Our school technology programme wants a small wheeled robot that carries a student's backpack and follows its owner through the building.
It will be shown at a makers' day and then used every day by one student in our corridors.

1. Quantity: one a year.
2. It carries one upright school backpack, 290 mm wide, 175 deep and 385 high. Filled, the bag measures 227 × 121 mm at 40 mm above its base. Its shoulder straps are 49 mm wide and sit 104 mm apart, centre to centre, 210 mm up.
3. Bag and contents weigh 2 kg, with their centre about 200 mm above the bag's base. The bag must not fall out or topple the robot in normal starts and stops.
4. It follows the owner's legs at about 0.5 m, with nothing worn by the owner, and can turn on the spot fully loaded.
5. We want 0.8 m/s, an unhurried walk. If the budget can't give both, the loaded turn comes first.
6. Use is indoors and dry, on floors from polished tile to grippy vinyl, and straight up access ramps of 1:12.
7. Without the bag it stays within 310 mm wide, 220 long and 410 high, and under 1.2 kg.
8. It runs two hours on a charge. Charging needs no dismantling, and the batteries can be renewed with a hand tool.
9. One switch stops everything and can be reached from the side with the bag in place.
10. Students will lean a hand on the empty carrying surface (100 N), and will lift the loaded robot by the highest part that isn't the bag.
11. Visitors should see the working parts without opening anything.
12. Materials and bought parts should stay under 120 US dollars.

The designer's answer:

I start with the load, because a tall bag on a small robot sets almost everything. I allow 0.86 kg for the carrier, so with the bag it weighs 2.86 kg, or 28 N. The bag's centre is some 300 mm above the ground. The robot must turn on the spot with that, climb 1:12, and not fall over backward.

**Turning against tipping**

Two driven wheels and a castor would turn most easily. The ramp rules them out. Climbing takes 28/12 = 2.3 N, which on four wheels of 32.5 mm radius is 0.019 N·m each, and rolling adds about 0.007. Two wheels would need 0.052 N·m each, and the small plastic gear motors that suit the budget give 0.032 steadily. So I drive all four wheels and steer by running the two sides at different speeds.

That makes the tyres skid in a turn. With the wheels 248 mm apart across and 108 mm along, a friction of 0.8 asks 0.8 × 28 × 0.054 / (4 × 0.124) × 0.0325 = 0.079 N·m of each wheel. Grippy vinyl at 1.1 asks 0.109. With a 1:90 gearbox and its current held to 0.91 A, a motor gives 0.115. The 1:48 gearbox of the same size would give 0.115 × 48/90 = 0.061 and stall at either friction. It would also reach only 0.70 m/s, so it misses both targets. Larger metal-geared motors could meet both, but four of them would take too much of the 120 dollars. I choose 1:90 and accept 110 rpm, which is 0.37 m/s.

The wheelbase is boxed in. The motors lie tail to tail with 2 mm between them, so it can't be much under 108 mm. A longer one would stall the turn on vinyl, and with rolling even this one does. So the wheels must stand 280 mm apart, which asks 0.109 × 248/280 + 0.007 = 0.104 N·m and widens the carrier to 306 mm. With the bag filled evenly, I estimate the centre of mass 15 mm behind the middle and 226 mm up. The robot then tips backward at 39/226 = 0.17, which is just under 10 degrees or 1.7 m/s². The ramp plus a start at 0.37 m/s² uses 0.083 + 0.038 = 0.12 of that 0.17. The controller therefore takes one second to reach full speed and two to reverse. The cells lie forward, against the bag's lean.

Books at the far side of the bag eat into that margin, so a skid stands behind the rear wheels. It is a 20 × 2 mm strip of 5052 aluminium, bent over a form and screwed under the floor. Its lowest point is 54 mm behind the rear axle, about as far as the length allows, and sinks by 54/12 = 4.5 mm at the foot of a ramp, so I hang it 7 mm up. On the level it lands at 7.6 degrees, before the centre of mass passes over the axle at 11.4. On a ramp that centre is by then 6 mm behind the rear wheels' contact but 45 ahead of the skid's, so the robot leans there until someone sets it level. The whole 28 N on the skid gives 28 × 41/(20 × 2²/6) = 86 MPa, under half the strip's yield strength.

**A clear box under the bag**

Visitors must see inside, so the chassis is a box of clear acrylic, 214 × 140 mm. A printed tub would be strong enough but hides the works. For a single unit, laser-cut sheet needs no mould. The floor is 3 mm. The wall is one 2 mm strip, bent hot round a form, with one open seam at the rear that takes up errors in length. Tabs get slots 0.5 mm wider than themselves.

The gearboxes lie against the underside of the floor, flush with the wall. Each is bolted through to an aluminium block sawn from 25 × 8 flat bar, drilled and tapped. Glue alone would be cheaper, but it would have to hold every skid of a loaded turn and couldn't be undone to change a motor.

The 100 N hand lands on the hatch over the batteries. The hatch is 3 mm acrylic, 112 × 102 mm, and bears over two upright dividers 105 mm apart between their inner faces. That gives 100 × 105/4 = 2,625 N·mm on 98.6 × 3²/6 = 148 mm³ beside a screw hole, or 18 MPa. Even three times that at the hole's edge, 54 MPa, is below acrylic's 70. The dividers pass the load to the floor and so to the wheels.

The next piece in that path is less comfortable. The hatch's middle is 12 mm ahead of the wheels' midpoint, so each front wheel then carries about 33 N, 17 mm outside its gearbox at the present track, on a nylon shaft 5.4 mm across with two flats 3.7 apart. Its section modulus is about 10 mm³, so the stress is 56 MPa, which needs a test. A hand 80 mm to one side and 30 forward is worse. It puts 100 × 204/248 × 84/108 = 64 N on one wheel, 66 with the carrier's own weight, and about 110 MPa on its shaft. Nylon doesn't take that, and the wider track puts the wheels 33 mm outside the gearboxes, so each wheel needs a steel axle in its own bearings, turned by the motor. Their size and cost are to be worked out. On a level floor with the bag, a rear wheel carries 9 N and its shaft about 15 MPa.

**Holding the bag and seeing past it**

The cradle and front panel are rigid polystyrene foam board. An acrylic panel of the same outline, 3 mm thick, would weigh 22 × 29 × 0.3 × 1.19 = 228 g, and it would sit high, where mass costs tipping margin. The cradle is 230 mm wide inside, with walls 41 mm high that hold the bag's base. The panel is 220 × 290 mm and leans back 6 degrees toward the bag. The filled bag leans away from it, so two hook-and-loop ties hold the shoulder straps to keepers on its back.

The panel also lifts the sensors to 281 mm, where they see lower legs rather than shoes. One ultrasonic module can tell distance but not side, so I use three, the outer two turned out by 30 degrees. They sit in a foam strip with hot-bent wings, on two formers and a pad, and small props bear the ends of their boards. A module's nominal cone is 15 degrees, which leaves a 15-degree gap on each side of the middle one. A leg that drifts into it may be lost for a moment.

The panel is two 5 mm layers. The back one has a channel for the twelve sensor leads and the two switch leads, closed by a 3 mm cover. The front layer is routed, because its edge is rounded in the same set-up. The other foam pieces are laser-cut.

**Supply and leads**

Two protected 18650 cells hold 7.4 V × 2.6 Ah = 19 Wh, which is 2.4 hours at 8 W. The common bipolar driver module loses 2 to 3 V and would leave the motors short of their 6 V. I use two MOSFET modules on a board of my own, with one bridge for each motor. A 3.15 A slow fuse covers the 3 A drawn with all motors stalled. A rocker switch in the left cheek cuts drives and logic together. A barrel socket in the rear of the box takes the charger. Motor leads go down through two grommets, and those that cross to the right side are tied under the floor.

**Assembly and service**

Wall, dividers and ribs are cemented to the floor. Blocks, pillars, skid, motors, wheels and boards follow, each still open to a screwdriver. The cradle is built on the lid at the bench and lowered on, so that its leads drop into an open notch in the front wall. Four screws hold it, and the plugs are reached through the lid's opening. To renew the cells, the owner opens the ties, lifts out the bag and undoes two hatch screws. There is 16 mm beside the holder for a finger.

**Check against the brief**

The model below still lacks three changes I call for: the wider track, the steel axles, and a mounting that lifts the carrier by its panel without relying on glue. All three must be in before it is released.

1. One a year: met; nothing needs a mould or die.
2. Bag fit: met. The base has 230 mm for its 227 and 129 for its 121, and the ties sit 104 mm apart.
3. 2 kg without toppling: met by calculation for an evenly filled bag, at 0.12 against 0.17. Nor does the bag fall out: its ties see 20 × 0.12 = 2.4 N at most, little for hook-and-loop. If it is switched off while backing, on the level or down a ramp, the drag of its gears brakes it with about 0.10 of its weight, which also stays below 0.17. Books at the far side reduce the margin, and a bag's centre (39 − 0.12 × 226) × 2.86/2 = 17 mm further back uses it up. So heavy books belong on the strap side, and the skid is there to catch the robot if it tips all the same. Whether the school can live with that rule is still to be asked; if not, both axles must move back. How hard it lands is to be tried with a full bag.
4. Following at 0.5 m: to be tested, above all in the gaps between the cones. If legs are lost there, the wings must be bent less or modules added. Loaded turn: met by calculation at a friction of 0.8; missed on vinyl at the present track, where 0.109 N·m plus rolling comes to 0.116, just over the 0.115; the wider one is to be tested at its final weight, since 0.3 kg more would bring it to 0.104 × 3.16/2.86 = 0.115 and use up its margin. If it stalls, it needs stronger motors.
5. 0.8 m/s: missed, at 0.37. The owner has to walk slowly. Will the school accept that, or pay for the larger motors?
6. Ramp: met by calculation, 0.026 N·m against 0.032. Indoors and dry: met; nothing is sealed.
7. Size: met, at 274 wide (306 with the wider track), 217 long from sensors to skid, and 366 high. Mass: met on an estimate of 0.86 kg, with 0.3 kg left for its error and the three changes.
8. Two hours: 2.4 by calculation, to be tested. Charging in place and cells behind two screws: met.
9. One switch: met on the level, though it is on the left side only. On a ramp just the drag of the gears, about 0.10 of the weight, holds the robot against 0.083. That drag has to be measured, and a brake added if it falls short.
10. Hand load: missed toward the corners, where one wheel shaft can see 110 MPa. At the middle of the hatch the acrylic is at 18 MPa, and the shafts are to be tested. Beside the hatch, the 2 mm lid has webs only 10 mm wide between its windows; they must be calculated for the hand, and widened if too weak. Lifting by the panel: missed, since 28 N passes through glued foam, and if the glue lets go, the robot drops on someone's feet. The panel's top is 46 mm ahead of the wheels' midpoint and the centre of mass 15 behind it, so the carrier swings tail down. The pull then passes 137 mm from the panel's foot and asks up to 28 × 0.137 = 3.8 N·m of it. A webbing strap from the top to the lid's front screws would take the pull but not that moment. Stiff uprights screwed to the lid could take both; their section, the lid's strength under them, their hold on the foam and their room beside the bag's ties are to be worked out. Uprights and ties are then to be tried with a full bag and the panel's foot unglued.
11. Visible works: met.
12. Cost: not costed; every piece has to be priced before release. The plastic gear motors, stock modules and sheet parts made without moulds serve it. The four steel axles and their bearings work against it; if they make the plastic motors as dear as metal-geared ones, that choice must be made again.

design.py (build123d, millimetres) builds the pieces and their assembly, and ends with product, the parts list, where each made piece names the folder of its shop programs. Its other words: bodies: what moves as one, the first standing still; joins: how the copies of a body hold; joints: a tree, each at 0 in the pose drawn; holds_by: the pair that keeps a setting, or hand, or load; rolls: how it runs on the floor; cables: drawn only; order: each copy with the way it comes from, and how far; show: about six seconds of the product at work; along: threaded on before the wire is fixed; in_place: wound, tied or threaded where it sits; carries: the load of its use; yearly: how many are made in a year; spec: the ratings, loads, sizes and flows of such a product; drives: what moves each axis; tools: tool points with their payload. Part 1 of 2:

FILE: design.py
"""Self-following school bag carrier: a foam-board cradle on a clear box with four skid-steered wheels. It drives toward -y; its left side is +x."""

import collections
import functools
import math

from build123d import *


UP = (Align.CENTER, Align.CENTER, Align.MIN)
DOWN = (Align.CENTER, Align.CENTER, Align.MAX)
CORNER = (Align.MIN, Align.MIN)
FOOT = (Align.CENTER, Align.MIN)
SIDES = (1, -1)

# Stock and fits
FOAM = 5
THIN_FOAM = 3
PLATE_T = 3  # acrylic
WALL_T = 2  # acrylic
PLAY = 0.5  # of a tab in its slot: the cut's scatter and the sheet's
CEMENT_GAP = 0.1  # the wall is sprung onto the plate; its open seam takes up the length
M3, M3_PITCH, M3_CLEAR = 3, 0.5, 3.4

# Wheels
WHEEL_D, WHEEL_W = 65, 26
TRACK, WHEELBASE = 248, 108
RIM_D, BEAD_D, BARREL_D, LIP_W = 51.6, 49, 46, 1.5
SPOKES, SPOKE_ROOT, SPOKE_TIP, SPOKE_T, SPOKE_SUNK = 5, 13, 5.5, 2.5, 1.5
CUP_D, CUP_DEEP, BUTTON_D = 18, 5, 8.5
BOSS_D, BOSS_OUT = 8, 2.7
TREAD_PITCHES, TREAD_DEEP, SHOULDER_R, TYRE_WALL = 18, 0.8, 6.5, 2.2

# Gear motor, TT size
GEARBOX_W, GEARBOX_T = 22.5, 18.8
NOSE, GEARBOX_L, NECK_L = 11.3, 37.6, 11
MOTOR_D, MOTOR_FLATS, CAN_END, CAP_END, MOTOR_END = 20.2, 15.1, 45.5, 50.5, 53
SHAFT_D, SHAFT_FLATS, SHAFT_OUT = 5.4, 3.7, 9
BOLT_BACK, BOLT_PITCH, LUG_AT, PEG_BACK = 20.5, 17.5, 14.3, 11
TAG_BACK, TAG_PITCH, TAG_OUT = 48, 10, 1
STRAP_W, STRAP_T, HOOK_BACK = 5.4, 0.6, 32
CAPACITOR_D, CAPACITOR_T, LEG_D = 4.5, 2.2, 0.5  # across the tags

# Clear box
AXLE_Z = WHEEL_D / 2
BOX_W, BOX_FRONT, BOX_REAR, BOX_R = 214, -68, 72, 6
ROOM_H = 40
BOX_Z = AXLE_Z + GEARBOX_W / 2
DECK_Z = BOX_Z + PLATE_T
LID_Z = DECK_Z + ROOM_H
BOX_L, BOX_Y = BOX_REAR - BOX_FRONT, (BOX_FRONT + BOX_REAR) / 2
PLATE_W, PLATE_L = BOX_W - 2 * (WALL_T + CEMENT_GAP), BOX_L - 2 * (WALL_T + CEMENT_GAP)
SEAM = 1.2  # of the wall, at the rear
DIVIDER_X, DIVIDER_TAB, DIVIDER_TAB_Y = 54, 16, (-52, 52)
DIVIDER_WINDOWS, WINDOW_L, WINDOW_H, WINDOW_UP = (-26, 28), 40, 26, 21  # for leads and air
RIB_Y, RIB_W, RIB_TAB = 27, 12, 6
STANDOFF_X, STANDOFF_Y, STANDOFF_AF, STANDOFF_THREAD = 68, 50, 5.5, 8
WASHER_D, WASHER_T, LID_WASHER_D, LID_WASHER_T = 7, 0.5, 9, 0.8
LEAD_HOLE_X, LEAD_HOLE_Y, LEAD_HOLE_D = 68, {"right": -30, "left": -10}, 12  # for each side's motor leads
GROMMET_BORE, GROMMET_D, GROMMET_LIP = 8, 16, 2
TIE_X, TIE_SPAN, TIE_W, TIE_T, TIE_HEAD, TIE_HOLE_D = (0, -62), 8, 2.5, 1, (5, 4.7, 3.6), 4  # hold the leads that cross under the plate
OPENING_W, OPENING_FRONT, OPENING_REAR = 102, -59, 28  # in the lid, over cells, fuse and plugs
LID_WINDOWS = ((80, 0, 36, 44), (87, 48, 22, 28), (87, -46, 22, 28), (26, 54, 38, 16))  # x, y and size; they save weight
VENT_L, VENT_W, VENT_X, VENT_DOWN = 24, 3, (-80, -34, 34, 80), 7
NOTCH_H = 8  # the panel's leads enter here
USB_WINDOW = (15, 14)
RELIEF_L, RELIEF_H = 8, 1  # in the wall's foot, over the heads of the upper gearbox bolts

# Motor block, from flat bar 25 x 8
BLOCK_H, BLOCK_T, BLOCK_W = 25, 8, 14  # its sawn ends stay clear of the gearbox's peg
BLOCK_SCREWS, BLOCK_THREAD, BLOCK_DRILLED = 8, 6, 8
GEARBOX_X = BOX_W / 2 - GEARBOX_T
BLOCK_X, BLOCK_Y = GEARBOX_X - BLOCK_T / 2, WHEELBASE / 2 - BOLT_BACK

# Skid behind the rear wheels, bent from strip; two board posts serve as its nuts
SKID_W, SKID_T, SKID_R = 20, 2, 6
SKID_X, SKID_FRONT = -15, 38  # beside the controller's post
SKID_Y, SKID_UP, SKID_TIP = 108, 7, 6  # its lowest point, which clears the foot of a 1:12 ramp, and its turned-up end
SKID_HOLES = [(SKID_X, y) for y in (45, 60)]

# Cradle
CRADLE_Z = LID_Z + WALL_T
CRADLE_W, CRADLE_FRONT, CRADLE_H = 240, -78, 41
CHEEK_W, CHEEK_H, CHEEK_R = 31, 81, 9
HEAD_HOLE_D = 12  # room for the lid's screws
SWITCH_Y, SWITCH_UP = CRADLE_FRONT + CHEEK_W / 2, 68
JOINT_W, JOINT_DEEP = 0.3, 0.3  # the line between cheek and side wall

# Hatch
HATCH_LEDGE, HATCH_FRONT, HATCH_REAR, THUMB_D = 5, -63, 39, 16
HATCH_SCREWS, HATCH_LUG_W = ((-2, -56), (-14, 33)), 11
HATCH_W = OPENING_W + 2 * HATCH_LEDGE  # it laps the opening all round, and bears right over the dividers

# Front panel: x across, v up its face from the foot, n out of its face
PANEL_W, PANEL_H, PANEL_R, PANEL_FOOT_R, PANEL_EDGE = 220, 290, 25, 5, 3
PANEL_Y, PANEL_Z, LEAN = -81, 78, 6
EAR_V, EAR_H, SWITCH_ROOM = 42, 36, (36, 20)
LEAD_V, LEAD_SLOT = 167, (13, 5)
TRUNK_X, TRUNK_W, TRUNK_FOOT, BRANCH_W, FORK_V, BRANCH_V, COVER_LAP = 27, 28, 6, 15, 95, 150, 8  # the leads' channel
SPUR_W, SPUR_V = 10, 41  # its spur to the switch
KEEPER_X, KEEPER_V, KEEPER_SIZE, KEEPER_WINDOW = 52, 228, (20, 48), (62, 24)  # where the shoulder straps are tied to the panel
BAG_TIE_W, BAG_TIE_T, BAG_TIE_LOOP = 20, 1.5, (54, 7.7)

# Sensor band
SENSOR_V, BAND_H, BAND_OUT = 200, 27, 35.5
BAND_MIDDLE, BAND_WING, WING_ANGLE, BAND_R = 54, 59.5, 30, 3
PAD_W, PAD_H, PAD_UP = 160, 41, 4
FORMER_W, FORMER_TAB = 5.2, 7
PROP_X, PROP_W = 24, 14  # behind the ends of the modules' boards
CAN_PLAY = 0.2  # for the glue

# Ultrasonic module, HC-SR04 size
SONAR_L, SONAR_H, PCB_T = 45, 20, 1.6
CAN_D, CAN_H, CAN_PITCH, MESH_D, CRYSTAL_H = 16, 12, 26, 12.4, 3.5
PITCH, PIN = 2.54, 0.64  # 0.1 inch headers
GRIP = 0.06  # of a contact on its pin, a plug in its socket and a hub on its shaft
SONAR_ROW, SONAR_PINS_BACK, JUMPER_L = -8, 3.6, 14

# Rocker switch, 15 x 10.5 size
SWITCH_RIM, SWITCH_CUT, SWITCH_DEPTH, SWITCH_TILT = (15, 10.5, 1.5), (13.5, 8.5), 10.5, 11
SWITCH_TAGS, SWITCH_TAG_L = (0, 5), 6

# JST plugs and sockets: pitch, length beyond the end pins, width, wall, the socket's height, height with the plug, pin, hole in the board
Series = collections.namedtuple("Series", "pitch ends width wall socket_h plug_h pin hole")
PH, XH, VH = Series(2, 3.9, 4.5, 0.55, 6, 8, 0.5, 0.75), Series(2.5, 4.9, 5.75, 0.85, 7, 9.8, 0.64, 0.95), Series(3.96, 3.9, 8.5, 1.7, 9.4, 16.5, 1.14, 1.7)
VH_BASE = 3.2
Socket = collections.namedtuple("Socket", "series poles at turn")

# Boards on their posts
POST_H = 8
BOARD_Z = DECK_Z + POST_H
DRIVER_AT, DRIVER_SIZE, DRIVER_HOLES = (28, -36), (44, 56), (36, 48)
CONTROL_SOCKET, CHARGER_SOCKET = Socket(XH, 9, (0, 23.5), 0), Socket(XH, 2, (-10.5, 2), 90)
CELL_SOCKET, SWITCH_SOCKET = Socket(VH, 2, (-16, 14), 0), Socket(VH, 3, (12.5, -14.5), 0)
MOTOR_SOCKET_X, MOTOR_SOCKET_Y, MOTOR_SOCKET_PITCH = 18, 6, 7
BRIDGE_X, BRIDGE_POLES, BRIDGE_ROWS, HEADER_HOLE = 4.5, 8, 4 * PITCH, 1  # DRV8833 carrier, two rows of eight pins
UNO_AT, UNO_L, UNO_W = (-3.5, 63.5), 68.58, 53.34  # Uno R3 outline, holes and headers
UNO_HOLES, UNO_SPARE_HOLE = ((13.97, 2.54), (66.04, 7.62), (66.04, 35.56)), (15.24, 50.8)
UNO_HEADERS = {"power": (36.83, 2.54, 8), "analog": (57.15, 2.54, 6), "low": (54.61, 50.8, 8), "high": (30.23, 50.8, 10)}
UNO_ICSP = (((64.9, 27.94), 2, 3), ((18, 46.2), 3, 2))  # bare pins; the shield has no leads above them
UNO_SOCKET_H, USB_Y, USB_OUT, USB_SIZE = 8.5, 38.1, 6.35, (16, 12, 11)
SHIELD_FROM, BOARD_R = 16.5, 2
SHIELD_Z = BOARD_Z + PCB_T + UNO_SOCKET_H + PITCH
SENSOR_SOCKETS = [Socket(XH, 4, (43.5, w), 90) for w in (12.67, 26.67, 40.67)]
SHIELD_SOCKET = Socket(XH, 9, (56, DRIVER_AT[0] - UNO_AT[0]), 90)

# Charging socket, DC 5.5 x 2.1 for panels
JACK_X, JACK_UP, JACK_PLAY = -28, 16, 0.2
JACK_D, JACK_FLATS, JACK_L, JACK_FLANGE, JACK_NUT = 12, 11, 14, (13.8, 2), (14, 4.3)
JACK_MOUTH, JACK_DEEP, JACK_PIN, JACK_TAG, JACK_TAG_PITCH = 6.3, 10, 2, (2.2, 0.4, 4.5), 4

# Cells, protected 18650 size
HOLDER_AT, HOLDER_L, HOLDER_W, HOLDER_H, HOLDER_FLOOR = (-30.5, -21.5), 77, 41, 20, 1.5  # well forward, against the bag's lean; 16 is free beside it for a finger
HOLDER_HOLES, HOLDER_LEADS, CELL_PITCH, CELL_D, CELL_L = ((-18, -10), (18, 10)), 28, 20, 18.4, 68
CLIP_L, CLIP_H = 10, 3
HOLDER_SINK_D, M2, SUNK_HEAD_D, DISC_T, HOLDER_WASHER = 5.6, 2, 4.48, 0.25, (5, 0.3)  # the holder's countersinks as it is sold
HEAD_SUNK = (HOLDER_SINK_D - SUNK_HEAD_D) / 2  # the screws' heads lie below the floor, each under an insulating disc, and clear of the plate

# Backpack. Rows: height, x from and to, y from and to
BAG_ROWS = ((0, -96, 96, -44, 54), (6, -106, 106, -54, 62), (20, -111, 111, -56, 65), (40, -113, 114, -54, 67), (66, -118, 122, -51, 79), (100, -122, 121, -48, 79),
            (150, -128, 119, -43, 75), (195, -134, 124, -39, 86), (250, -148, 135, -33, 105), (305, -151, 142, -28, 124), (335, -136, 141, -26, 124),
            (357, -107, 126, -25, 108), (371, -73, 111, -24, 87), (379, -40, 98, -19, 66), (385, 0, 76, -4, 42))
BAG_FULLNESS, BAG_WALL, BAG_MIDDLE = (6, 5), 2, (10, 260)  # fullness of the strap side and of the far side
BAG_CENTRE = (0, 28, 202)  # of the bag filled evenly to its top
STRAP_ROWS = {  # height, x of the two bindings, how far the strap stands off the bag
    "right": ((165, -74, -40, 0), (198, -72, -32, 2), (222, -71, -31, 2), (273, -51, -6, 0), (316, -38, 10, 1), (350, -26, 23, 6), (366, -22, 24, 5), (376, -19, 24, 0)),
    "left": ((165, 40, 74, 0), (198, 32, 72, 2), (222, 32, 72, 2), (273, 37, 86, 0), (316, 45, 86, 2), (350, 38, 82, 8), (366, 35, 81, 6), (376, 34, 81, 0))}
STRAP_PAD_T, BINDING_W, WEBBING_W, WEBBING_T, WEBBING_END = 4, 9, 20, 1.5, (99, 90)
ZIP_W, PIPING_D, PULL_ANGLES = 12, 3.5, (115, 125)
ZIP_ROWS = ((-127, 40), (-99, 55), (-75, 36), (-50, 28), (-20, 26), (10, 24), (38, 28), (50, 26), (61, 24), (75, 34), (99, 54), (115, 52), (127, 40))  # degrees from upright, y
SEAM_ROWS = (((29, -18), (38, -13), (51, -3), (61, 0), (72, -2), (96, -15), (118, -23), (129, -25), (139, -29), (146, -37), (151, -42)),  # round the strap side
             ((-147, -34), (-121, -24), (-96, -15), (-72, -10), (-50, -10), (-22, -13)),
             ((129, 34), (137, 24), (141, 19), (146, 11), (150, 16), (152, 24)), ((137, -13), (142, -3), (145, 5)))  # the side pocket's pleat
HANDLE_X, HANDLE_Y, HANDLE_H = (-14, 38), -4, 6

SIN, COS = math.sin(math.radians(LEAN)), math.cos(math.radians(LEAN))
PANEL = Plane((0, PANEL_Y, PANEL_Z), x_dir=(1, 0, 0), z_dir=(0, -COS, SIN))
FLOOR_TOP = CRADLE_Z + FOAM
FLOOR_FRONT = PANEL_Y + 2 * FOAM / COS + (FLOOR_TOP - PANEL_Z) * SIN / COS
FLOOR_W, FLOOR_REAR = CRADLE_W - 2 * FOAM, BOX_REAR - FOAM
WING_SIN, WING_COS = math.sin(math.radians(WING_ANGLE)), math.cos(math.radians(WING_ANGLE))
SONAR_BACK = THIN_FOAM + CRYSTAL_H + PCB_T  # from the band's face to the back of a module's board
BRANCH_X = (BAND_MIDDLE / 2) * (1 + WING_COS) - (SONAR_BACK + SONAR_PINS_BACK) * WING_SIN
FORMER_X = BAND_MIDDLE / 2 + (BAND_OUT - THIN_FOAM - (THIN_FOAM + FORMER_W / 2) / WING_COS) * WING_COS / WING_SIN
QUARTERS = [(sx, sy) for sx in SIDES for sy in (-1, 1)]  # front left, rear left, front right, rear right
STANDOFFS = [(sx * STANDOFF_X, sy * STANDOFF_Y) for sx, sy in QUARTERS]
BLOCK_HOLES = [(sx * BLOCK_X, sy * BLOCK_Y + k * BLOCK_SCREWS / 2) for sx, sy in QUARTERS for k in SIDES]
UNO = Location((*UNO_AT, BOARD_Z), (0, 0, -90))
SHIELD = Location((*UNO_AT, SHIELD_Z), (0, 0, -90))
DRIVER = Location((*DRIVER_AT, BOARD_Z))
HOLDER = Location((*HOLDER_AT, DECK_Z), (0, 0, -90))
JACK = Plane((JACK_X, BOX_REAR, DECK_Z + JACK_UP), x_dir=(-1, 0, 0), z_dir=(0, 1, 0)).location
SWITCH = Plane((CRADLE_W / 2, SWITCH_Y, CRADLE_Z + SWITCH_UP), x_dir=(0, 0, -1), z_dir=(1, 0, 0)).location


def at(place, *point):
    """A point of a placed piece, in the robot's frame."""
    return (place * Location(point)).position


DRIVER_POSTS = [(DRIVER_AT[0] + sx * DRIVER_HOLES[0] / 2, DRIVER_AT[1] + sy * DRIVER_HOLES[1] / 2) for sx, sy in QUARTERS]
POSTS = DRIVER_POSTS + [tuple(at(UNO, *hole, 0))[:2] for hole in UNO_HOLES]
HOLDER_SCREWS = [tuple(at(HOLDER, *hole, 0))[:2] for hole in HOLDER_HOLES]
SWITCH_V = (CRADLE_Z + SWITCH_UP - PANEL_Z) / COS
USB_X, USB_Z = UNO_AT[0] + USB_Y, BOARD_Z + PCB_T + USB_SIZE[2] / 2


def row(count, pitch):
    return [(k - (count - 1) / 2) * pitch for k in range(count)]


# The clear box


def make_chassis_plate():
    with BuildPart() as plate:
        with BuildSketch():
            with Locations((0, BOX_Y)):
                RectangleRounded(PLATE_W, PLATE_L, BOX_R - WALL_T - CEMENT_GAP)
            with Locations(*STANDOFFS, *HATCH_SCREWS, *BLOCK_HOLES, *POSTS, *HOLDER_SCREWS, *SKID_HOLES):
                Circle(M3_CLEAR / 2, mode=Mode.SUBTRACT)
            with Locations(*[(x, LEAD_HOLE_Y["right"] + y) for x in TIE_X for y in row(2, TIE_SPAN)]):
                Circle(TIE_HOLE_D / 2, mode=Mode.SUBTRACT)
            with Locations(*[(LEAD_HOLE_X, y) for y in LEAD_HOLE_Y.values()]):
                Circle(LEAD_HOLE_D / 2, mode=Mode.SUBTRACT)
            with Locations(*[(sx * DIVIDER_X, y) for sx in SIDES for y in DIVIDER_TAB_Y]):
                Rectangle(PLATE_T + PLAY, DIVIDER_TAB + PLAY, mode=Mode.SUBTRACT)
            with Locations(*[(sx * (PLATE_W - RIB_W - RIB_TAB / 2) / 2, sy * RIB_Y) for sx, sy in QUARTERS]):
                Rectangle(RIB_TAB + PLAY, PLATE_T + PLAY, mode=Mode.SUBTRACT)
            with Locations(*[(DRIVER_AT[0] + x, DRIVER_AT[1]) for x in row(3, 3 * VENT_W)]):  # air for the driver board
                SlotOverall(VENT_L, VENT_W, rotation=90, mode=Mode.SUBTRACT)
        extrude(amount=PLATE_T)
    return plate.part


def jack_outline(play=0):
    with BuildSketch() as outline:
        Circle((JACK_D + play) / 2)
        Rectangle(2 * JACK_D, JACK_FLATS + play, mode=Mode.INTERSECT)
    return outline.sketch


def make_box_wall():
    height, jack_hole = PLATE_T + ROOM_H, jack_outline(JACK_PLAY)
    with BuildPart() as wall:
        with BuildSketch():
            with Locations((0, BOX_Y)):
                RectangleRounded(BOX_W, BOX_L, BOX_R)
                RectangleRounded(BOX_W - 2 * WALL_T, BOX_L - 2 * WALL_T, BOX_R - WALL_T, mode=Mode.SUBTRACT)
            with Locations((0, BOX_REAR)):
                Rectangle(SEAM, 3 * WALL_T, mode=Mode.SUBTRACT)
        extrude(amount=height)
        with BuildSketch(Plane.XZ.offset(-BOX_FRONT)):
            with Locations((TRUNK_X, height)):
                RectangleRounded(TRUNK_W, 2 * NOTCH_H, WALL_T)
        extrude(amount=-WALL_T, mode=Mode.SUBTRACT)
        with BuildSketch(Plane.XZ.offset(-BOX_REAR)):
            with Locations((USB_X, USB_Z - BOX_Z)):
                RectangleRounded(*USB_WINDOW, 1)
            with Locations((JACK_X, PLATE_T + JACK_UP)):
                add(jack_hole)
            with Locations(*[(x, height - VENT_DOWN) for x in VENT_X]):
                SlotOverall(VENT_L, VENT_W)
        extrude(amount=WALL_T, mode=Mode.SUBTRACT)
        with BuildSketch(Plane.YZ):
            with Locations(*[(sy * BLOCK_Y, 0) for sy in SIDES]):
                SlotOverall(RELIEF_L, 2 * RELIEF_H)
        extrude(amount=BOX_W / 2, both=True, mode=Mode.SUBTRACT)
    return wall.part


def make_divider():
    with BuildPart() as divider:
        with BuildSketch():
            with Locations((BOX_Y, 0)):
                Rectangle(PLATE_L, ROOM_H, align=FOOT)
            with Locations(*[(y, PLAY - PLATE_T) for y in DIVIDER_TAB_Y]):  # tabs into the plate
                Rectangle(DIVIDER_TAB, PLATE_T, align=FOOT)
            with Locations(*[(y, WINDOW_UP) for y in DIVIDER_WINDOWS]):
                RectangleRounded(WINDOW_L, WINDOW_H, 5, mode=Mode.SUBTRACT)
        extrude(amount=PLATE_T)
    return divider.part


def make_side_rib():
    with BuildPart() as rib:
        with BuildSketch():
            Rectangle(RIB_W, ROOM_H, align=CORNER)
            with Locations((RIB_W / 2 + RIB_TAB / 4, PLAY - PLATE_T)):
                Rectangle(RIB_TAB, PLATE_T, align=FOOT)
        extrude(amount=PLATE_T)
    return rib.part


def make_lid():
    with BuildPart() as lid:
        with BuildSketch():
            with Locations((0, BOX_Y)):
                RectangleRounded(BOX_W, BOX_L, BOX_R)
            with Locations((0, OPENING_FRONT)):
                RectangleRounded(OPENING_W, OPENING_REAR - OPENING_FRONT, 4, align=FOOT, mode=Mode.SUBTRACT)
            with Locations((HATCH_SCREWS[0][0], OPENING_FRONT)):  # lug over the hatch's front standoff
                RectangleRounded(HATCH_LUG_W, 2 * (HATCH_SCREWS[0][1] - OPENING_FRONT) + HATCH_LUG_W, 4)
            with Locations(*STANDOFFS, *HATCH_SCREWS):
                Circle(M3_CLEAR / 2, mode=Mode.SUBTRACT)
            for x, y, *size in LID_WINDOWS:
                with Locations(*[(sx * x, y) for sx in SIDES]):
                    RectangleRounded(*size, 6, mode=Mode.SUBTRACT)
        extrude(amount=WALL_T)
    return lid.part


def make_motor_block():
    with BuildPart() as block:
        with BuildSketch():
            with Locations((0, (GEARBOX_W - BLOCK_H) / 2)):
                Rectangle(BLOCK_W, BLOCK_H)
        extrude(amount=BLOCK_T)
        with Locations(*[(0, y, BLOCK_T) for y in row(2, BOLT_PITCH)]):  # M3, TT gearbox pattern
            Hole(M3 / 2)
        with Locations(*[Location((x, GEARBOX_W / 2, BLOCK_T / 2), (-90, 0, 0)) for x in row(2, BLOCK_SCREWS)]):  # M3, from the plate
            Hole(M3 / 2, BLOCK_THREAD)
            Hole((M3 - M3_PITCH) / 2, BLOCK_DRILLED)
    return block.part


def make_skid():
    slant, outer = SKID_T * math.sqrt(2), SKID_R + SKID_T  # it runs down, and up again at its end, at 45 degrees
    foot = SKID_UP - BOX_Z - outer * (math.sqrt(2) - 1)
    knee = SKID_Y + foot + slant
    with BuildPart() as skid:
        with BuildSketch() as side:
            Polygon((SKID_FRONT, 0), (SKID_FRONT, -SKID_T), (knee - slant + SKID_T, -SKID_T), (SKID_Y, foot), (SKID_Y + SKID_TIP + slant / 2, foot + SKID_TIP + slant / 2),
                    (SKID_Y + SKID_TIP, foot + SKID_TIP + slant), (SKID_Y, foot + slant), (knee, 0), align=None)
            for y, z, r in ((knee, 0, outer), (knee - slant + SKID_T, -SKID_T, SKID_R), (SKID_Y, foot, outer), (SKID_Y, foot + slant, SKID_R)):
                fillet(side.vertices().sort_by_distance((y, z, 0))[0], r)
        extrude(amount=SKID_W)
        fillet([e for e in skid.edges() if abs(e.length - SKID_T) < 0.01 and e.center().X > SKID_Y], 2)  # no sharp corners at ankles
        with Locations(*[Location((y, 0, SKID_W / 2), (-90, 0, 0)) for _, y in SKID_HOLES]):
            Hole(M3_CLEAR / 2)
    return skid.part


# The cradle


def make_cradle_floor():
    with BuildPart() as floor:
        with BuildSketch():
            with Locations((0, FLOOR_FRONT)):
                Rectangle(FLOOR_W, FLOOR_REAR - FLOOR_FRONT, align=FOOT)
            with Locations(*[(sx * FLOOR_W / 2, CRADLE_FRONT) for sx in SIDES]):  # the cheeks stand here
                Rectangle(2 * FOAM, CHEEK_W, align=FOOT, mode=Mode.SUBTRACT)
            with Locations((0, HATCH_FRONT - PLAY)):  # the hatch lies in here
                RectangleRounded(HATCH_W + 2 * PLAY, HATCH_REAR - HATCH_FRONT + 2 * PLAY, 2, align=FOOT, mode=Mode.SUBTRACT)
            with Locations((0, HATCH_REAR)):  # a thumb lifts it here
                Circle(THUMB_D / 2, mode=Mode.SUBTRACT)
            with Locations(*STANDOFFS):
                Circle(HEAD_HOLE_D / 2, mode=Mode.SUBTRACT)
        extrude(amount=FOAM)
    return floor.part


def make_hatch():
    with BuildPart() as hatch:
        with BuildSketch():
            with Locations((0, HATCH_FRONT)):
                RectangleRounded(HATCH_W, HATCH_REAR - HATCH_FRONT, 2, align=FOOT)
            with Locations(*HATCH_SCREWS):
                Circle(M3_CLEAR / 2, mode=Mode.SUBTRACT)
        extrude(amount=PLATE_T)
    return hatch.part


def cheek_outline(switch):
    with BuildSketch() as cheek:
        with Locations((CRADLE_FRONT, 0)):
            Rectangle(CHEEK_W, CHEEK_H, align=CORNER)
        fillet(cheek.vertices().group_by(Axis.Y)[-1], CHEEK_R)
        if switch:
            with Locations((SWITCH_Y, SWITCH_UP)):
                Rectangle(*SWITCH_CUT, rotation=90, mode=Mode.SUBTRACT)  # KCD11 cut-out; the board is too thick for its wedges, so its rim is glued
    return cheek.sketch


def wall_outline(switch):
    cheek = cheek_outline(switch)
    with BuildSketch() as outline:
        add(cheek)
        with Locations((CRADLE_FRONT, 0)):
            Rectangle(BOX_REAR - CRADLE_FRONT, CRADLE_H, align=CORNER)
        fillet(outline.vertices().sort_by_distance((CRADLE_FRONT + CHEEK_W, CRADLE_H, 0))[0], 2)
    return outline.sketch


def side_wall(switch, outside):
    outline = wall_outline(switch)
    with BuildPart() as wall:
        extrude(outline, amount=FOAM)
        with Locations((CRADLE_FRONT + CHEEK_W, CRADLE_H / 2, outside)):  # cheek and wall are one piece, with their joint as a scored line
            Box(JOINT_W, CRADLE_H, 2 * JOINT_DEEP, mode=Mode.SUBTRACT)
    return wall.part


def cheek(switch):
    outline, ear = cheek_outline(switch), at(PANEL.location, 0, EAR_V, -1.5 * FOAM)
    with BuildPart() as doubler:
        with BuildSketch():
            add(outline)
            with Locations((ear.Y, ear.Z - CRADLE_Z)):  # sets the panel's lean
                Rectangle(FOAM + PLAY, EAR_H + PLAY, rotation=-LEAN, mode=Mode.SUBTRACT)
        extrude(amount=FOAM)
    return doubler.part


def make_left_wall():
    return side_wall(True, FOAM)


def make_right_wall():
    return side_wall(False, 0)


def make_left_cheek():
    return cheek(True)


def make_right_cheek():
    return cheek(False)


def make_rear_wall():  # as high as the side walls
    with BuildPart() as wall:
        with BuildSketch():
            Rectangle(FLOOR_W, CRADLE_H, align=FOOT)
        extrude(amount=FOAM)
    return wall.part


# The front panel


def panel_outline():
    with BuildSketch() as outline:
        Rectangle(PANEL_W, PANEL_H, align=FOOT)
        fillet(outline.vertices().group_by(Axis.Y)[-1], PANEL_R)
        fillet(outline.vertices().group_by(Axis.Y)[0], PANEL_FOOT_R)
    return outline.sketch


LEAD_SLOTS = [(k * BRANCH_X, LEAD_V) for k in (-1, 0, 1)]
SPUR = Vector((PANEL_W - SWITCH_ROOM[0]) / 2, SWITCH_V - SWITCH_TAGS[1] / 4), Vector(TRUNK_X + (TRUNK_W - SPUR_W) / 2, SPUR_V)
COVER_X = PANEL_W / 2 - 2 * PLAY  # the covers end short of the cheek


def make_panel_face():
    with BuildPart() as face:
        extrude(panel_outline(), amount=-FOAM)
        fillet(face.faces().sort_by(Axis.Z)[-1].edges(), PANEL_EDGE)
        with BuildSketch():
            with Locations(*LEAD_SLOTS):
                SlotOverall(*LEAD_SLOT)
        extrude(amount=-FOAM, mode=Mode.SUBTRACT)
    return face.part


def make_panel_back():
    outline = panel_outline()
    with BuildPart() as back:
        with BuildSketch():
            add(outline)
            with Locations((0, EAR_V)):
                Rectangle(PANEL_W + 2 * (FOAM - PLAY), EAR_H)
            with Locations((PANEL_W / 2, SWITCH_V)):  # room for the switch's tags
                RectangleRounded(*SWITCH_ROOM, 3, mode=Mode.SUBTRACT)
            SlotCenterPoint((SPUR[0] + SPUR[1]) / 2, SPUR[0], SPUR_W, mode=Mode.SUBTRACT)
            with Locations(*[(sx * KEEPER_X, KEEPER_V) for sx in SIDES]):  # the bag's ties pass behind their keepers
                RectangleRounded(*KEEPER_WINDOW, 2, mode=Mode.SUBTRACT)
            with Locations((TRUNK_X, TRUNK_FOOT)):
                Rectangle(TRUNK_W, FORK_V - TRUNK_FOOT, align=FOOT, mode=Mode.SUBTRACT)
            with Locations((TRUNK_X, FORK_V)):
                Circle(TRUNK_W / 2, mode=Mode.SUBTRACT)
            for (x, v), lane in zip(LEAD_SLOTS, row(3, TRUNK_W - BRANCH_W)):
                fork, knee = Vector(TRUNK_X + lane / 2, FORK_V), Vector(x, BRANCH_V)
                SlotCenterPoint((fork + knee) / 2, knee, BRANCH_W, mode=Mode.SUBTRACT)
                SlotCenterPoint((x, (v + BRANCH_V) / 2), (x, v), BRANCH_W, mode=Mode.SUBTRACT)
        extrude(amount=FOAM)
    return back.part


def make_wire_cover():
    foot, top, wide, trunk = (FLOOR_TOP - PANEL_Z) / COS + 2, LEAD_V + BRANCH_W / 2 + COVER_LAP, BRANCH_X + BRANCH_W / 2 + COVER_LAP, TRUNK_W / 2 + COVER_LAP
    low, high = (SWITCH_V + v for v in row(2, SWITCH_ROOM[1] + 2 * COVER_LAP))
    with BuildPart() as cover:
        with BuildSketch() as outline:
            Polygon((TRUNK_X - trunk, foot), (TRUNK_X + trunk, foot), (COVER_X, low - COVER_LAP), (COVER_X, high), (wide, high), (wide, top),
                    (-wide, top), (-wide, BRANCH_V - COVER_LAP), (TRUNK_X - trunk, FORK_V - COVER_LAP), align=None)
            fillet(outline.vertices(), 5)
            with Locations((PANEL_W / 2, SWITCH_V)):  # the switch's tags reach into this layer
                RectangleRounded(*SWITCH_ROOM, 3, mode=Mode.SUBTRACT)
        extrude(amount=THIN_FOAM)
    return cover.part


def make_switch_cover():
    with BuildPart() as cover:
        with BuildSketch():
            with Locations((COVER_X, SWITCH_V)):
                RectangleRounded(SWITCH_ROOM[0] / 2 + COVER_LAP, SWITCH_ROOM[1] + 2 * COVER_LAP, 3, align=(Align.MAX, Align.CENTER))
        extrude(amount=THIN_FOAM)
    return cover.part


def make_tie_keeper():
    with BuildPart() as keeper:
        with BuildSketch():
            RectangleRounded(*KEEPER_SIZE, 3)
        extrude(amount=WALL_T)
    return keeper.part


# The sensor band: x across, y out of the panel


def band_line(behind):
    """The corners of a line that runs so far behind the band's face, from wing tip to wing tip."""
    fold = (BAND_MIDDLE / 2 - behind * math.tan(math.radians(WING_ANGLE / 2)), BAND_OUT - behind)
    tip = (BAND_MIDDLE / 2 + BAND_WING * WING_COS - behind * WING_SIN, BAND_OUT - BAND_WING * WING_SIN - behind * WING_COS)
    return [tip, fold, (-fold[0], fold[1]), (-tip[0], tip[1])]


def sensor_place(k):
    """On the band's face, in the panel's frame, at the middle of the right (-1), middle (0) or left (1) module."""
    return Location((k * BAND_MIDDLE / 2, 0, BAND_OUT), (0, k * WING_ANGLE, 0)) * Location((k * BAND_MIDDLE / 2, 0, 0))


def make_sensor_band():
    with BuildPart() as band:
        with BuildSketch(Plane.XZ) as plan:
            Polygon(*band_line(0), *band_line(THIN_FOAM)[::-1], align=None)
            folds = plan.vertices().group_by(Axis.Y)
            fillet(folds[-1], BAND_R + THIN_FOAM)
            fillet([v for v in plan.vertices() if abs(v.Y - (BAND_OUT - THIN_FOAM)) < 0.01], BAND_R)
        extrude(amount=BAND_H / 2, both=True)
        with Locations(*[sensor_place(k) for k in (-1, 0, 1)]):
            with GridLocations(CAN_PITCH, 0, 2, 1):
                Cylinder((CAN_D + CAN_PLAY) / 2, THIN_FOAM, align=DOWN, mode=Mode.SUBTRACT)
    return band.part


def make_band_former():
    def arch(behind):
        fold = band_line(behind)[1]
        foot = fold[0] + (fold[1] - THIN_FOAM) * WING_COS / WING_SIN
        return [(foot, THIN_FOAM), fold, (-fold[0], fold[1]), (-foot, THIN_FOAM)]

    with BuildPart() as former:
        with BuildSketch() as outline:
            Polygon(*arch(THIN_FOAM), *arch(THIN_FOAM + FORMER_W)[::-1], align=None)
            fillet(outline.vertices().group_by(Axis.Y)[-1], BAND_R)
            with Locations(*[(sx * FORMER_X, PLAY) for sx in SIDES]):
                Rectangle(FORMER_TAB, THIN_FOAM - PLAY, align=FOOT)
        extrude(amount=THIN_FOAM)
    return former.part


def make_sensor_prop():
    (fold, top), inner, outer = band_line(SONAR_BACK)[1], PROP_X - PROP_W / 2, PROP_X + PROP_W / 2
    with BuildPart() as prop:
        with BuildSketch():  # its top bears the middle module's board, its slope the outer module's
            Polygon((inner, THIN_FOAM), (outer, THIN_FOAM), (outer, top - (outer - fold) * WING_SIN / WING_COS), (fold, top), (inner, top), align=None)
            with Locations((PROP_X, PLAY)):
                Rectangle(FORMER_TAB, THIN_FOAM - PLAY, align=FOOT)
        extrude(amount=FOAM)
    return prop.part


def make_band_pad():
    with BuildPart() as pad:
        with BuildSketch():
            with Locations((0, PAD_UP)):
                RectangleRounded(PAD_W, PAD_H, 2)
            with GridLocations(2 * FORMER_X, BAND_H - THIN_FOAM, 2, 2):
                Rectangle(FORMER_TAB + PLAY, THIN_FOAM + PLAY, mode=Mode.SUBTRACT)
            with GridLocations(2 * PROP_X, 0, 2, 1):
                Rectangle(FORMER_TAB + PLAY, FOAM + PLAY, mode=Mode.SUBTRACT)
        extrude(amount=THIN_FOAM)
    return pad.part


# The two boards. The shield lies in the controller's frame

UNO_PINS = {name: [(u + k, w) for k in row(count, PITCH)] for name, (u, w, count) in UNO_HEADERS.items()}
MOTOR_SOCKETS = [Socket(PH, 2, (MOTOR_SOCKET_X, MOTOR_SOCKET_Y + y), 90) for y in row(4, MOTOR_SOCKET_PITCH)]  # front right, rear right, front left, rear left
BRIDGES = [(BRIDGE_X, MOTOR_SOCKET_Y + y) for y in row(2, 2 * MOTOR_SOCKET_PITCH)]  # right, left
BRIDGE_PINS = [(x, y) for y in row(2, BRIDGE_ROWS) for x in row(BRIDGE_POLES, PITCH)]


def seat(socket):
    return Location((*socket.at, PCB_T), (0, 0, socket.turn))


def pins(socket):
    return [tuple(at(seat(socket), x, 0, 0))[:2] for x in row(socket.poles, socket.series.pitch)]


def make_driver_board():
    with BuildPart() as board:
        with BuildSketch():
            RectangleRounded(*DRIVER_SIZE, BOARD_R)
            with GridLocations(*DRIVER_HOLES, 2, 2):
                Circle(3.2 / 2, mode=Mode.SUBTRACT)
            for socket in (CONTROL_SOCKET, CHARGER_SOCKET, CELL_SOCKET, SWITCH_SOCKET, *MOTOR_SOCKETS):
                with Locations(*pins(socket)):
                    Circle(socket.series.hole / 2, mode=Mode.SUBTRACT)
            with Locations(*BRIDGES), Locations(*BRIDGE_PINS):
                Circle(HEADER_HOLE / 2, mode=Mode.SUBTRACT)
        extrude(amount=PCB_T)
    return board.part


def make_shield():
    with BuildPart() as shield:
        with BuildSketch() as outline:
            with Locations((SHIELD_FROM, 0)):
                Rectangle(UNO_L - SHIELD_FROM, UNO_W, align=CORNER)
            fillet(outline.vertices(), BOARD_R)
            with Locations(*sum(UNO_PINS.values(), [])):
                Circle(HEADER_HOLE / 2, mode=Mode.SUBTRACT)
            with Locations(*[pin for socket in (*SENSOR_SOCKETS, SHIELD_SOCKET) for pin in pins(socket)]):
                Circle(XH.hole / 2, mode=Mode.SUBTRACT)
        extrude(amount=PCB_T)
    return shield.part


# Bought: gear motor. Its shaft is the z axis, its inner side lies on z = 0, its motor toward -x

NECK_T = GEARBOX_T - 2 * STRAP_T
HOUSING_SCREWS = [(-23.5, y, 0) for y in row(2, 11)]


def can_outline(grow=0):
    with BuildSketch(Plane.YZ) as outline:
        with Locations((0, GEARBOX_T / 2)):
            Circle(MOTOR_D / 2 + grow)
            Rectangle(GEARBOX_W, MOTOR_FLATS + 2 * grow, mode=Mode.INTERSECT)
    return outline.sketch


def make_gearbox():
    neck, seat = Pos(NOSE - GEARBOX_L) * can_outline((NECK_T - MOTOR_FLATS) / 2), Pos(NOSE - GEARBOX_L) * can_outline()
    with BuildPart() as box:
        with Locations((NOSE - GEARBOX_L / 2, 0, 0)):
            Box(GEARBOX_L, GEARBOX_W, GEARBOX_T, align=UP)
        fillet(box.edges().filter_by(Axis.Z).group_by(Axis.X)[-1], 5)
        extrude(neck, amount=NECK_L, dir=(-1, 0, 0))
        extrude(seat, amount=NECK_L, dir=(-1, 0, 0), mode=Mode.SUBTRACT)
        with Locations((LUG_AT - 0.5, 0, GEARBOX_T / 2)):  # nose lug
            Box(6.4, 5.4, 3)
        with Locations((0, 0, GEARBOX_T)):  # ring round the shaft
            Cylinder(4.5, 0.8, align=UP)
        with Locations((-PEG_BACK, 0, 0)):
            Cylinder(2, 2, align=DOWN)
        with Locations((-HOOK_BACK, 0, 0), (-HOOK_BACK, 0, GEARBOX_T - STRAP_T)):  # hooks for the strap
            Box(3, 3.4, STRAP_T, align=UP)
        with Locations(*HOUSING_SCREWS):
            Cylinder(1.7, 1.5, align=UP, mode=Mode.SUBTRACT)
        with Locations((LUG_AT, 0, GEARBOX_T), *[(-BOLT_BACK, y, GEARBOX_T) for y in row(2, BOLT_PITCH)]):
            Hole(3.1 / 2)
        Hole(SHAFT_D / 2 + 0.05)
    return box.part


def make_motor_can():
    outline = Pos(NOSE - GEARBOX_L) * can_outline()
    with BuildPart() as can:
        extrude(outline, amount=CAN_END + NOSE - GEARBOX_L, dir=(-1, 0, 0))
        with Locations(*HOUSING_SCREWS):  # heads of the two screws that close the gearbox
            with Locations((0, 0, 1.5)):
                Cylinder(1.6, 1.2, align=DOWN)
    return can.part


def make_motor_cap():
    outline = Pos(-CAN_END) * can_outline()
    with BuildPart() as cap:
        extrude(outline, amount=CAP_END - CAN_END, dir=(-1, 0, 0))
        with BuildSketch(Plane.YZ.offset(-CAP_END)):  # rear bearing
            with Locations((0, GEARBOX_T / 2)):
                Circle(5)
        extrude(amount=CAP_END - MOTOR_END + STRAP_T)
    return cap.part


def make_motor_tags():
    with BuildPart() as tags:
        with Locations(*[(-TAG_BACK, y, -TAG_OUT) for y in row(2, TAG_PITCH)]):
            Box(2.2, 0.5, TAG_OUT + (GEARBOX_T - MOTOR_FLATS) / 2, align=UP)
    return tags.part


def make_motor_strap():
    with BuildPart() as strap:
        with BuildSketch(Plane.XZ):
            with Locations((-MOTOR_END, 0)):
                Rectangle(MOTOR_END - HOOK_BACK + 4, GEARBOX_T, align=CORNER)
            with Locations((STRAP_T - MOTOR_END, STRAP_T)):
                Rectangle(MOTOR_END, NECK_T, align=CORNER, mode=Mode.SUBTRACT)
        extrude(amount=STRAP_W / 2, both=True)
        with Locations((-HOOK_BACK, 0, 0)):
            Box(3, 3.6, GEARBOX_T, align=UP, mode=Mode.SUBTRACT)
    return strap.part


def shaft_outline(less=0):
    with BuildSketch() as outline:
        Circle((SHAFT_D - less) / 2)
        Rectangle(SHAFT_FLATS - less, SHAFT_D, mode=Mode.INTERSECT)
    return outline.sketch


def make_output_shaft():
    outline = Pos(0, 0, -SHAFT_OUT) * shaft_outline()
    with BuildPart() as shaft:
        extrude(outline, amount=GEARBOX_T + 2 * SHAFT_OUT)
        chamfer(shaft.edges().group_by(Axis.Z)[-1], 0.3)
        Cylinder(SHAFT_D / 2, GEARBOX_T, align=UP)
        with Locations((0, 0, -SHAFT_OUT), (0, 0, GEARBOX_T + SHAFT_OUT)):
            Cylinder(0.9, 14, mode=Mode.SUBTRACT)
    return shaft.part


# Bought: wheel. Its inner face lies on z = 0

WHEEL_OUT = TRACK / 2 - WHEEL_W / 2 - GEARBOX_X


def make_hub():
    socket = Pos(0, 0, -BOSS_OUT) * shaft_outline(GRIP)
    face = WHEEL_W - SPOKE_SUNK
    with BuildPart() as hub:
        with BuildSketch(Plane.XZ) as rim:
            Polygon((BARREL_D / 2, 0), (RIM_D / 2, 0), (RIM_D / 2, LIP_W), (BEAD_D / 2, LIP_W), (BEAD_D / 2, WHEEL_W - LIP_W), (RIM_D / 2, WHEEL_W - LIP_W),
                    (RIM_D / 2, WHEEL_W), (BARREL_D / 2, WHEEL_W), align=None)
            fillet([v for v in rim.vertices() if v.X < BEAD_D / 2 - 1], 1)
        revolve(axis=Axis.Z)
        with BuildSketch(Plane.XY.offset(face)) as star:
            Circle(CUP_D / 2)
            with PolarLocations(0, SPOKES):
                Polygon((CUP_D / 3, -SPOKE_ROOT / 2), (BARREL_D / 2 + 0.5, -SPOKE_TIP / 2), (BARREL_D / 2 + 0.5, SPOKE_TIP / 2), (CUP_D / 3, SPOKE_ROOT / 2), align=None)
            fillet([v for v in star.vertices() if math.hypot(v.X, v.Y) < CUP_D], 3)
        extrude(amount=-SPOKE_T)
        with BuildSketch(Plane.XY.offset(face - SPOKE_T)):  # ribs behind the spokes
            with PolarLocations((BARREL_D + CUP_D) / 4, SPOKES):
                Rectangle((BARREL_D - CUP_D) / 2 + 1, 1)
            Circle(CUP_D / 2)
        extrude(amount=-CUP_DEEP + 1)
        with Locations((0, 0, -BOSS_OUT)):
            Cylinder(BOSS_D / 2, face - CUP_DEEP + BOSS_OUT, align=UP)
        with Locations((0, 0, face)):
            Cone(CUP_D / 2 - 3, CUP_D / 2 - 1.5, CUP_DEEP, align=DOWN, mode=Mode.SUBTRACT)
            with PolarLocations(BARREL_D / 2 - 6, SPOKES):
                Cylinder(0.8, 0.5, align=DOWN, mode=Mode.SUBTRACT)
        with Locations((0, 0, face - CUP_DEEP)):
            Cylinder(BUTTON_D / 2, CUP_DEEP - 1.5, align=UP)
        extrude(socket, amount=GEARBOX_T + SHAFT_OUT - WHEEL_OUT + BOSS_OUT, mode=Mode.SUBTRACT)  # TT shaft, 5.4 with two flats
    return hub.part


def tyre_body(grow):
    with BuildPart() as body:
        with BuildSketch(Plane.XZ) as section:
            with Locations((BEAD_D / 2, -grow)):
                Rectangle((WHEEL_D - BEAD_D) / 2 - TREAD_DEEP + grow, WHEEL_W + 2 * grow, align=CORNER)
            fillet(section.vertices().group_by(Axis.X)[-1], SHOULDER_R + grow)
        revolve(axis=Axis.Z)
    return body.part


def make_tyre():
    carcass, skin = tyre_body(0), tyre_body(TREAD_DEEP)
    blocks = []
    for side in SIDES:
        with BuildPart() as pair:  # a slanted block beside the centre line and a square one on the shoulder
            with BuildSketch(Plane.YZ.offset(WHEEL_D / 2 - SHOULDER_R)):
                with Locations((0, WHEEL_W / 2)):
                    Polygon(*[(y, side * z) for y, z in ((-5.5, 0.7), (2.5, 0.7), (5.5, 6), (-2.5, 6))][::side], align=None)
                    with Locations((0, side * 9.5)):
                        RectangleRounded(7.5, 4.2, 1)
            extrude(amount=2 * SHOULDER_R)
            add(skin, mode=Mode.INTERSECT)
        blocks.append(pair.part)
    with BuildPart() as tyre:
        add(carcass)
        for k, pair in enumerate(blocks):
            with PolarLocations(0, TREAD_PITCHES, start_angle=k * 180 / TREAD_PITCHES):
                add(pair)
        with BuildSketch(Plane.XZ):
            with Locations((BEAD_D / 2, WHEEL_W / 2)):
                RectangleRounded(WHEEL_D - BEAD_D - 2 * (TREAD_DEEP + TYRE_WALL), WHEEL_W - 2 * (LIP_W + TYRE_WALL), 2)
            with Locations((BEAD_D / 2, 0), (BEAD_D / 2, WHEEL_W)):  # the rim's lips
                Rectangle(RIM_D - BEAD_D, 2 * LIP_W)
        revolve(axis=Axis.Z, mode=Mode.SUBTRACT)
    return tyre.part


# Bought: ultrasonic module. The back of its board lies on z = 0


def make_sonar_board():
    with BuildPart() as board:
        with BuildSketch():
            RectangleRounded(SONAR_L, SONAR_H, 1)
            with GridLocations(SONAR_L - 4, SONAR_H - 3.5, 2, 2):
                Circle(0.9, mode=Mode.SUBTRACT)
        extrude(amount=PCB_T)
    return board.part


def make_sonar_cans():
    with BuildPart() as cans:
        with Locations(*[(x, 0, PCB_T) for x in row(2, CAN_PITCH)]):
            Cylinder(CAN_D / 2, CAN_H, align=UP)
        fillet(cans.edges().group_by(Axis.Z)[-1], 0.7)
        with Locations(*[(x, 0, PCB_T + CAN_H) for x in row(2, CAN_PITCH)]):
            Cylinder(MESH_D / 2, CAN_H / 2, align=DOWN, mode=Mode.SUBTRACT)
        with BuildSketch(Plane.XY.offset(PCB_T)):  # crystal
            with Locations((0, SONAR_H / 2 - 3)):
                SlotOverall(10, 4)
        extrude(amount=CRYSTAL_H)
    return cans.part


def make_sonar_liners():
    with BuildPart() as liners:
        with Locations(*[(x, 0, PCB_T + CAN_H / 2) for x in row(2, CAN_PITCH)]):
            Cylinder(MESH_D / 2, CAN_H / 2 - 0.3, align=UP)
        with Locations(*[(x, 0, PCB_T + CAN_H) for x in row(2, CAN_PITCH)]):
            Cylinder(MESH_D / 2 - 1.2, 3.5, align=DOWN, mode=Mode.SUBTRACT)
    return liners.part


def make_sonar_horns():
    with BuildPart() as horns:
        with Locations(*[(x, 0, PCB_T + CAN_H - 3.5) for x in row(2, CAN_PITCH)]):
            Cone(2.5, 4, 2.4, align=UP)
        with Locations(*[(x, 0, PCB_T + CAN_H - 1.1) for x in row(2, CAN_PITCH)]):
            Cone(0.8, 3.5, 1.7, align=DOWN, mode=Mode.SUBTRACT)
    return horns.part


def make_sonar_parts():
    with BuildPart() as parts:
        with Locations(*[(x, 1, 0) for x in row(3, 14)]):  # chips
            Box(4, 9, 1.5, align=DOWN)
        with Locations((0, SONAR_ROW, 0)):  # angled header
            Box(4 * PITCH, PITCH, PITCH, align=DOWN)
        with Locations(*[(x, SONAR_ROW, 0) for x in row(4, PITCH)]):
            Box(PIN, PIN, SONAR_PINS_BACK + PIN / 2, align=DOWN)
            with Locations((0, 0, -SONAR_PINS_BACK)):
                Box(PIN, 7.5, PIN, align=(Align.CENTER, Align.MAX, Align.CENTER))
    return parts.part


# Bought: plugs, sockets and headers. Each mates along z


def make_sensor_jumper():
    with BuildPart() as plug:
        Box(4 * PITCH, PITCH, JUMPER_L, align=UP)
        with GridLocations(PITCH, 0, 4, 1):
            Box(PIN - GRIP, PIN - GRIP, 7, align=UP, mode=Mode.SUBTRACT)
            with Locations((0, 0, JUMPER_L)):
                Box(1.7, 1.7, 4, align=DOWN, mode=Mode.SUBTRACT)
    return plug.part


def shrouded_socket(socket):
    series, span = socket.series, (socket.poles - 1) * socket.series.pitch
    with BuildPart() as body:
        with Locations((0, -0.5, 0)):
            Box(span + series.ends, series.width, series.socket_h, align=UP)
        with Locations((0, -0.5, 2)):
            Box(span + series.ends - 2 * series.wall - GRIP, series.width - 2 * series.wall - GRIP, series.socket_h, align=UP, mode=Mode.SUBTRACT)
        with Locations(*[(x, series.width / 2 - 0.5, 3) for x in row(2, span)]):  # keyways
            Box(1.2, 3 * series.wall, series.socket_h, align=UP, mode=Mode.SUBTRACT)
        with GridLocations(series.pitch, 0, socket.poles, 1):
            Box(series.pin, series.pin, 3.4, align=DOWN)
    return body.part


def shrouded_plug(socket):
    series, span = socket.series, (socket.poles - 1) * socket.series.pitch
    with BuildPart() as plug:
        with Locations((0, -0.5, 2)):
            Box(span + series.ends - 2 * series.wall, series.width - 2 * series.wall, series.plug_h - 2, align=UP)
        with Locations((0, -0.5, series.plug_h)):  # grip
            Box(span + series.ends - 0.1, series.width - 2 * series.wall, 0.8, align=DOWN)
        with Locations(*[(x, series.width / 2 - 0.5 - series.wall, 3.5) for x in row(2, span)]):  # keys
            Box(1, 2 * series.wall - 0.2, series.plug_h - 3.5, align=UP)
        with Locations(*[(x, 0, series.plug_h) for x in row(socket.poles, series.pitch)]):
            Box(1.6, 1.6, 4, align=DOWN, mode=Mode.SUBTRACT)
    return plug.part


def vh_socket(socket):
    span = (socket.poles - 1) * VH.pitch
    with BuildPart() as body:
        with Locations((0, -1.4, 0)):
            Box(span + VH.ends, VH.width - VH.wall, VH_BASE, align=UP)
        with Locations((0, 2 + VH.wall / 2, 0)):  # the wall that keys and locks the plug
            Box(span + 1.5, VH.wall, VH.socket_h, align=UP)
        with Locations(*[(x, 0, -3.7) for x in row(socket.poles, VH.pitch)]):
            Box(VH.pin, VH.pin, 14.6, align=UP)
    return body.part


def vh_plug(socket):
    span = (socket.poles - 1) * VH.pitch
    with BuildPart() as plug:
        with Locations((0, -1.5, VH_BASE)):
            Box(span + VH.ends, VH.width - VH.wall, VH.plug_h - VH_BASE, align=UP)
        with Locations((0, 3.5, VH.socket_h + 1)):  # latch
            Box(span, 3.4, 4, align=UP)
        with GridLocations(VH.pitch, 0, socket.poles, 1):
            Box(VH.pin - GRIP, VH.pin - GRIP, 11.2, align=UP, mode=Mode.SUBTRACT)
            with Locations((0, 0, VH.plug_h)):
                Box(2.6, 2.6, 4, align=DOWN, mode=Mode.SUBTRACT)
    return plug.part


def pin_header(count):
    with BuildPart() as header:
        Box(count * PITCH - 0.1, PITCH, PITCH, align=DOWN)
        with Locations(*[(x, 0, 3) for x in row(count, PITCH)]):
            Box(PIN, PIN, 3 + PITCH + 6, align=DOWN)
    return header.part


def make_sensor_socket():
    return shrouded_socket(SENSOR_SOCKETS[0])


def make_sensor_plug():
    return shrouded_plug(SENSOR_SOCKETS[0])


def make_driver_socket():
    return shrouded_socket(CONTROL_SOCKET)


def make_driver_plug():
    return shrouded_plug(CONTROL_SOCKET)


def make_motor_socket():
    return shrouded_socket(MOTOR_SOCKETS[0])


def make_motor_plug():
    return shrouded_plug(MOTOR_SOCKETS[0])


def make_charger_socket():
    return shrouded_socket(CHARGER_SOCKET)


def make_charger_plug():
    return shrouded_plug(CHARGER_SOCKET)


def make_supply_socket():
    return vh_socket(CELL_SOCKET)

def make_supply_plug():
    return vh_plug(CELL_SOCKET)


def make_switch_socket():
    return vh_socket(SWITCH_SOCKET)


def make_switch_plug():
    return vh_plug(SWITCH_SOCKET)


def make_short_header():
    return pin_header(6)


def make_middle_header():
    return pin_header(8)


def make_long_header():
    return pin_header(10)


# Bought: motor driver module. Its headers stand on z = 0


def make_bridge_board():
    with BuildPart() as board:
        with BuildSketch(Plane.XY.offset(PITCH)):
            Rectangle(BRIDGE_POLES * PITCH, BRIDGE_ROWS + PITCH)
            with Locations(*BRIDGE_PINS):
                Circle(HEADER_HOLE / 2, mode=Mode.SUBTRACT)
        extrude(amount=PCB_T)
    return board.part


def make_bridge_parts():
    with BuildPart() as parts:
        with GridLocations(0, BRIDGE_ROWS, 1, 2):  # headers
            Box(BRIDGE_POLES * PITCH, PITCH, PITCH, align=UP)
        with Locations(*[(x, y, -3) for x, y in BRIDGE_PINS]):
            Box(PIN, PIN, 3 + PITCH + PCB_T + 1, align=UP)
        with Locations((0, 0, PITCH + PCB_T)):  # chip and capacitor
            Box(5, 4.4, 1.2, align=UP)
            with Locations((-5.5, 0)):
                Box(1.6, 3.2, 1.6, align=UP)
    return parts.part


# Bought: charging socket. Its flange seats on z = 0


def make_charge_jack():
    neck = jack_outline()
    with BuildPart() as jack:
        extrude(neck, amount=-JACK_L)
        Cylinder(JACK_FLANGE[0] / 2, JACK_FLANGE[1], align=UP)
        chamfer(jack.edges().group_by(Axis.Z)[-1], 0.5)
        with Locations((0, 0, JACK_FLANGE[1])):
            Cylinder(JACK_MOUTH / 2, JACK_DEEP, align=DOWN, mode=Mode.SUBTRACT)
    return jack.part


def make_jack_contacts():
    with BuildPart() as contacts:
        with Locations((0, 0, JACK_FLANGE[1] - JACK_DEEP)):
            Cylinder(JACK_PIN / 2, JACK_DEEP - 1, align=UP)
        fillet(contacts.edges().group_by(Axis.Z)[-1], 0.6)
        with Locations(*[(0, y, -JACK_L) for y in row(3, JACK_TAG_PITCH)]):  # sleeve, centre pin (plus) and a spare tag
            Box(*JACK_TAG, align=DOWN)
    return contacts.part


def make_jack_nut():
    with BuildPart() as nut:
        with BuildSketch(Plane.XY.offset(-WALL_T)):
            RegularPolygon(JACK_NUT[0] / 2, 6, major_radius=False, rotation=30)
            Circle(JACK_D / 2, mode=Mode.SUBTRACT)
        extrude(amount=-JACK_NUT[1])
    return nut.part


# Bought: controller. The underside of its board lies on z = 0, its USB socket toward -x


def make_controller_board():
    with BuildPart() as board:
        with BuildSketch():
            Polygon((0, 0), (66.04, 0), (66.04, 2.54), (UNO_L, 5.08), (UNO_L, 37.85), (66.04, 40.39), (66.04, 51.82), (64.52, UNO_W), (0, UNO_W), align=None)
            with Locations(*UNO_HOLES, UNO_SPARE_HOLE):
                Circle(3.2 / 2, mode=Mode.SUBTRACT)
        extrude(amount=PCB_T)
    return board.part


def make_controller_sockets():
    with BuildPart() as sockets:
        for u, w, count in UNO_HEADERS.values():
            with Locations((u, w, PCB_T)):
                Box(count * PITCH, PITCH, UNO_SOCKET_H, align=UP)
        with Locations(*[(u, w, PCB_T + UNO_SOCKET_H) for u, w in sum(UNO_PINS.values(), [])]):
            Box(PIN - GRIP, PIN - GRIP, 6.5, align=DOWN, mode=Mode.SUBTRACT)
        for (u, w), along, across in UNO_ICSP:
            with Locations((u, w, PCB_T)):
                Box(along * PITCH, across * PITCH, PITCH, align=UP)
                with GridLocations(PITCH, PITCH, along, across):
                    Box(PIN, PIN, PITCH + 6, align=UP)
        with Locations((46, 16.5, PCB_T)):  # ATmega328P in its holder
            Box(34, 9, 7, align=UP)
        with Locations((20, 35, PCB_T), (8, 18, PCB_T)):  # USB bridge and regulator
            Box(5.5, 5.5, 1.6, align=UP)
        with Locations((4.5, 7.6, PCB_T)):  # DC jack
            Box(13, 9, 11, align=UP)
        with Locations(Location((-2, 7.6, PCB_T + 6.5), (0, 90, 0))):
            Cylinder(3.15, 10, align=UP, mode=Mode.SUBTRACT)
    return sockets.part


def make_controller_cans():
    with BuildPart() as cans:
        with Locations((USB_SIZE[0] / 2 - USB_OUT, USB_Y, PCB_T)):  # USB type B
            Box(*USB_SIZE, align=UP)
        with Locations((-USB_OUT, USB_Y, PCB_T + USB_SIZE[2] / 2)):
            Box(16, 8.45, 7.8, mode=Mode.SUBTRACT)
        with Locations((18, 10, PCB_T), (25, 10, PCB_T)):  # capacitors
            Cylinder(3.1, 5.6, align=UP)
        with Locations((6, 49.5, PCB_T)):  # reset button
            Box(6, 6, 3.5, align=UP)
        with BuildSketch(Plane.XY.offset(PCB_T)):  # crystal
            with Locations((19, 26)):
                SlotOverall(11, 4.5)
        extrude(amount=3.5)
    return cans.part


# Bought: cell holder and cells, along x

CELL_Z = HOLDER_FLOOR + CELL_D / 2
HOLDER_ROOM = HOLDER_L - 3
CELL_BUTT = HOLDER_ROOM / 2 - 1 - CELL_L  # where the spring holds a cell's flat end
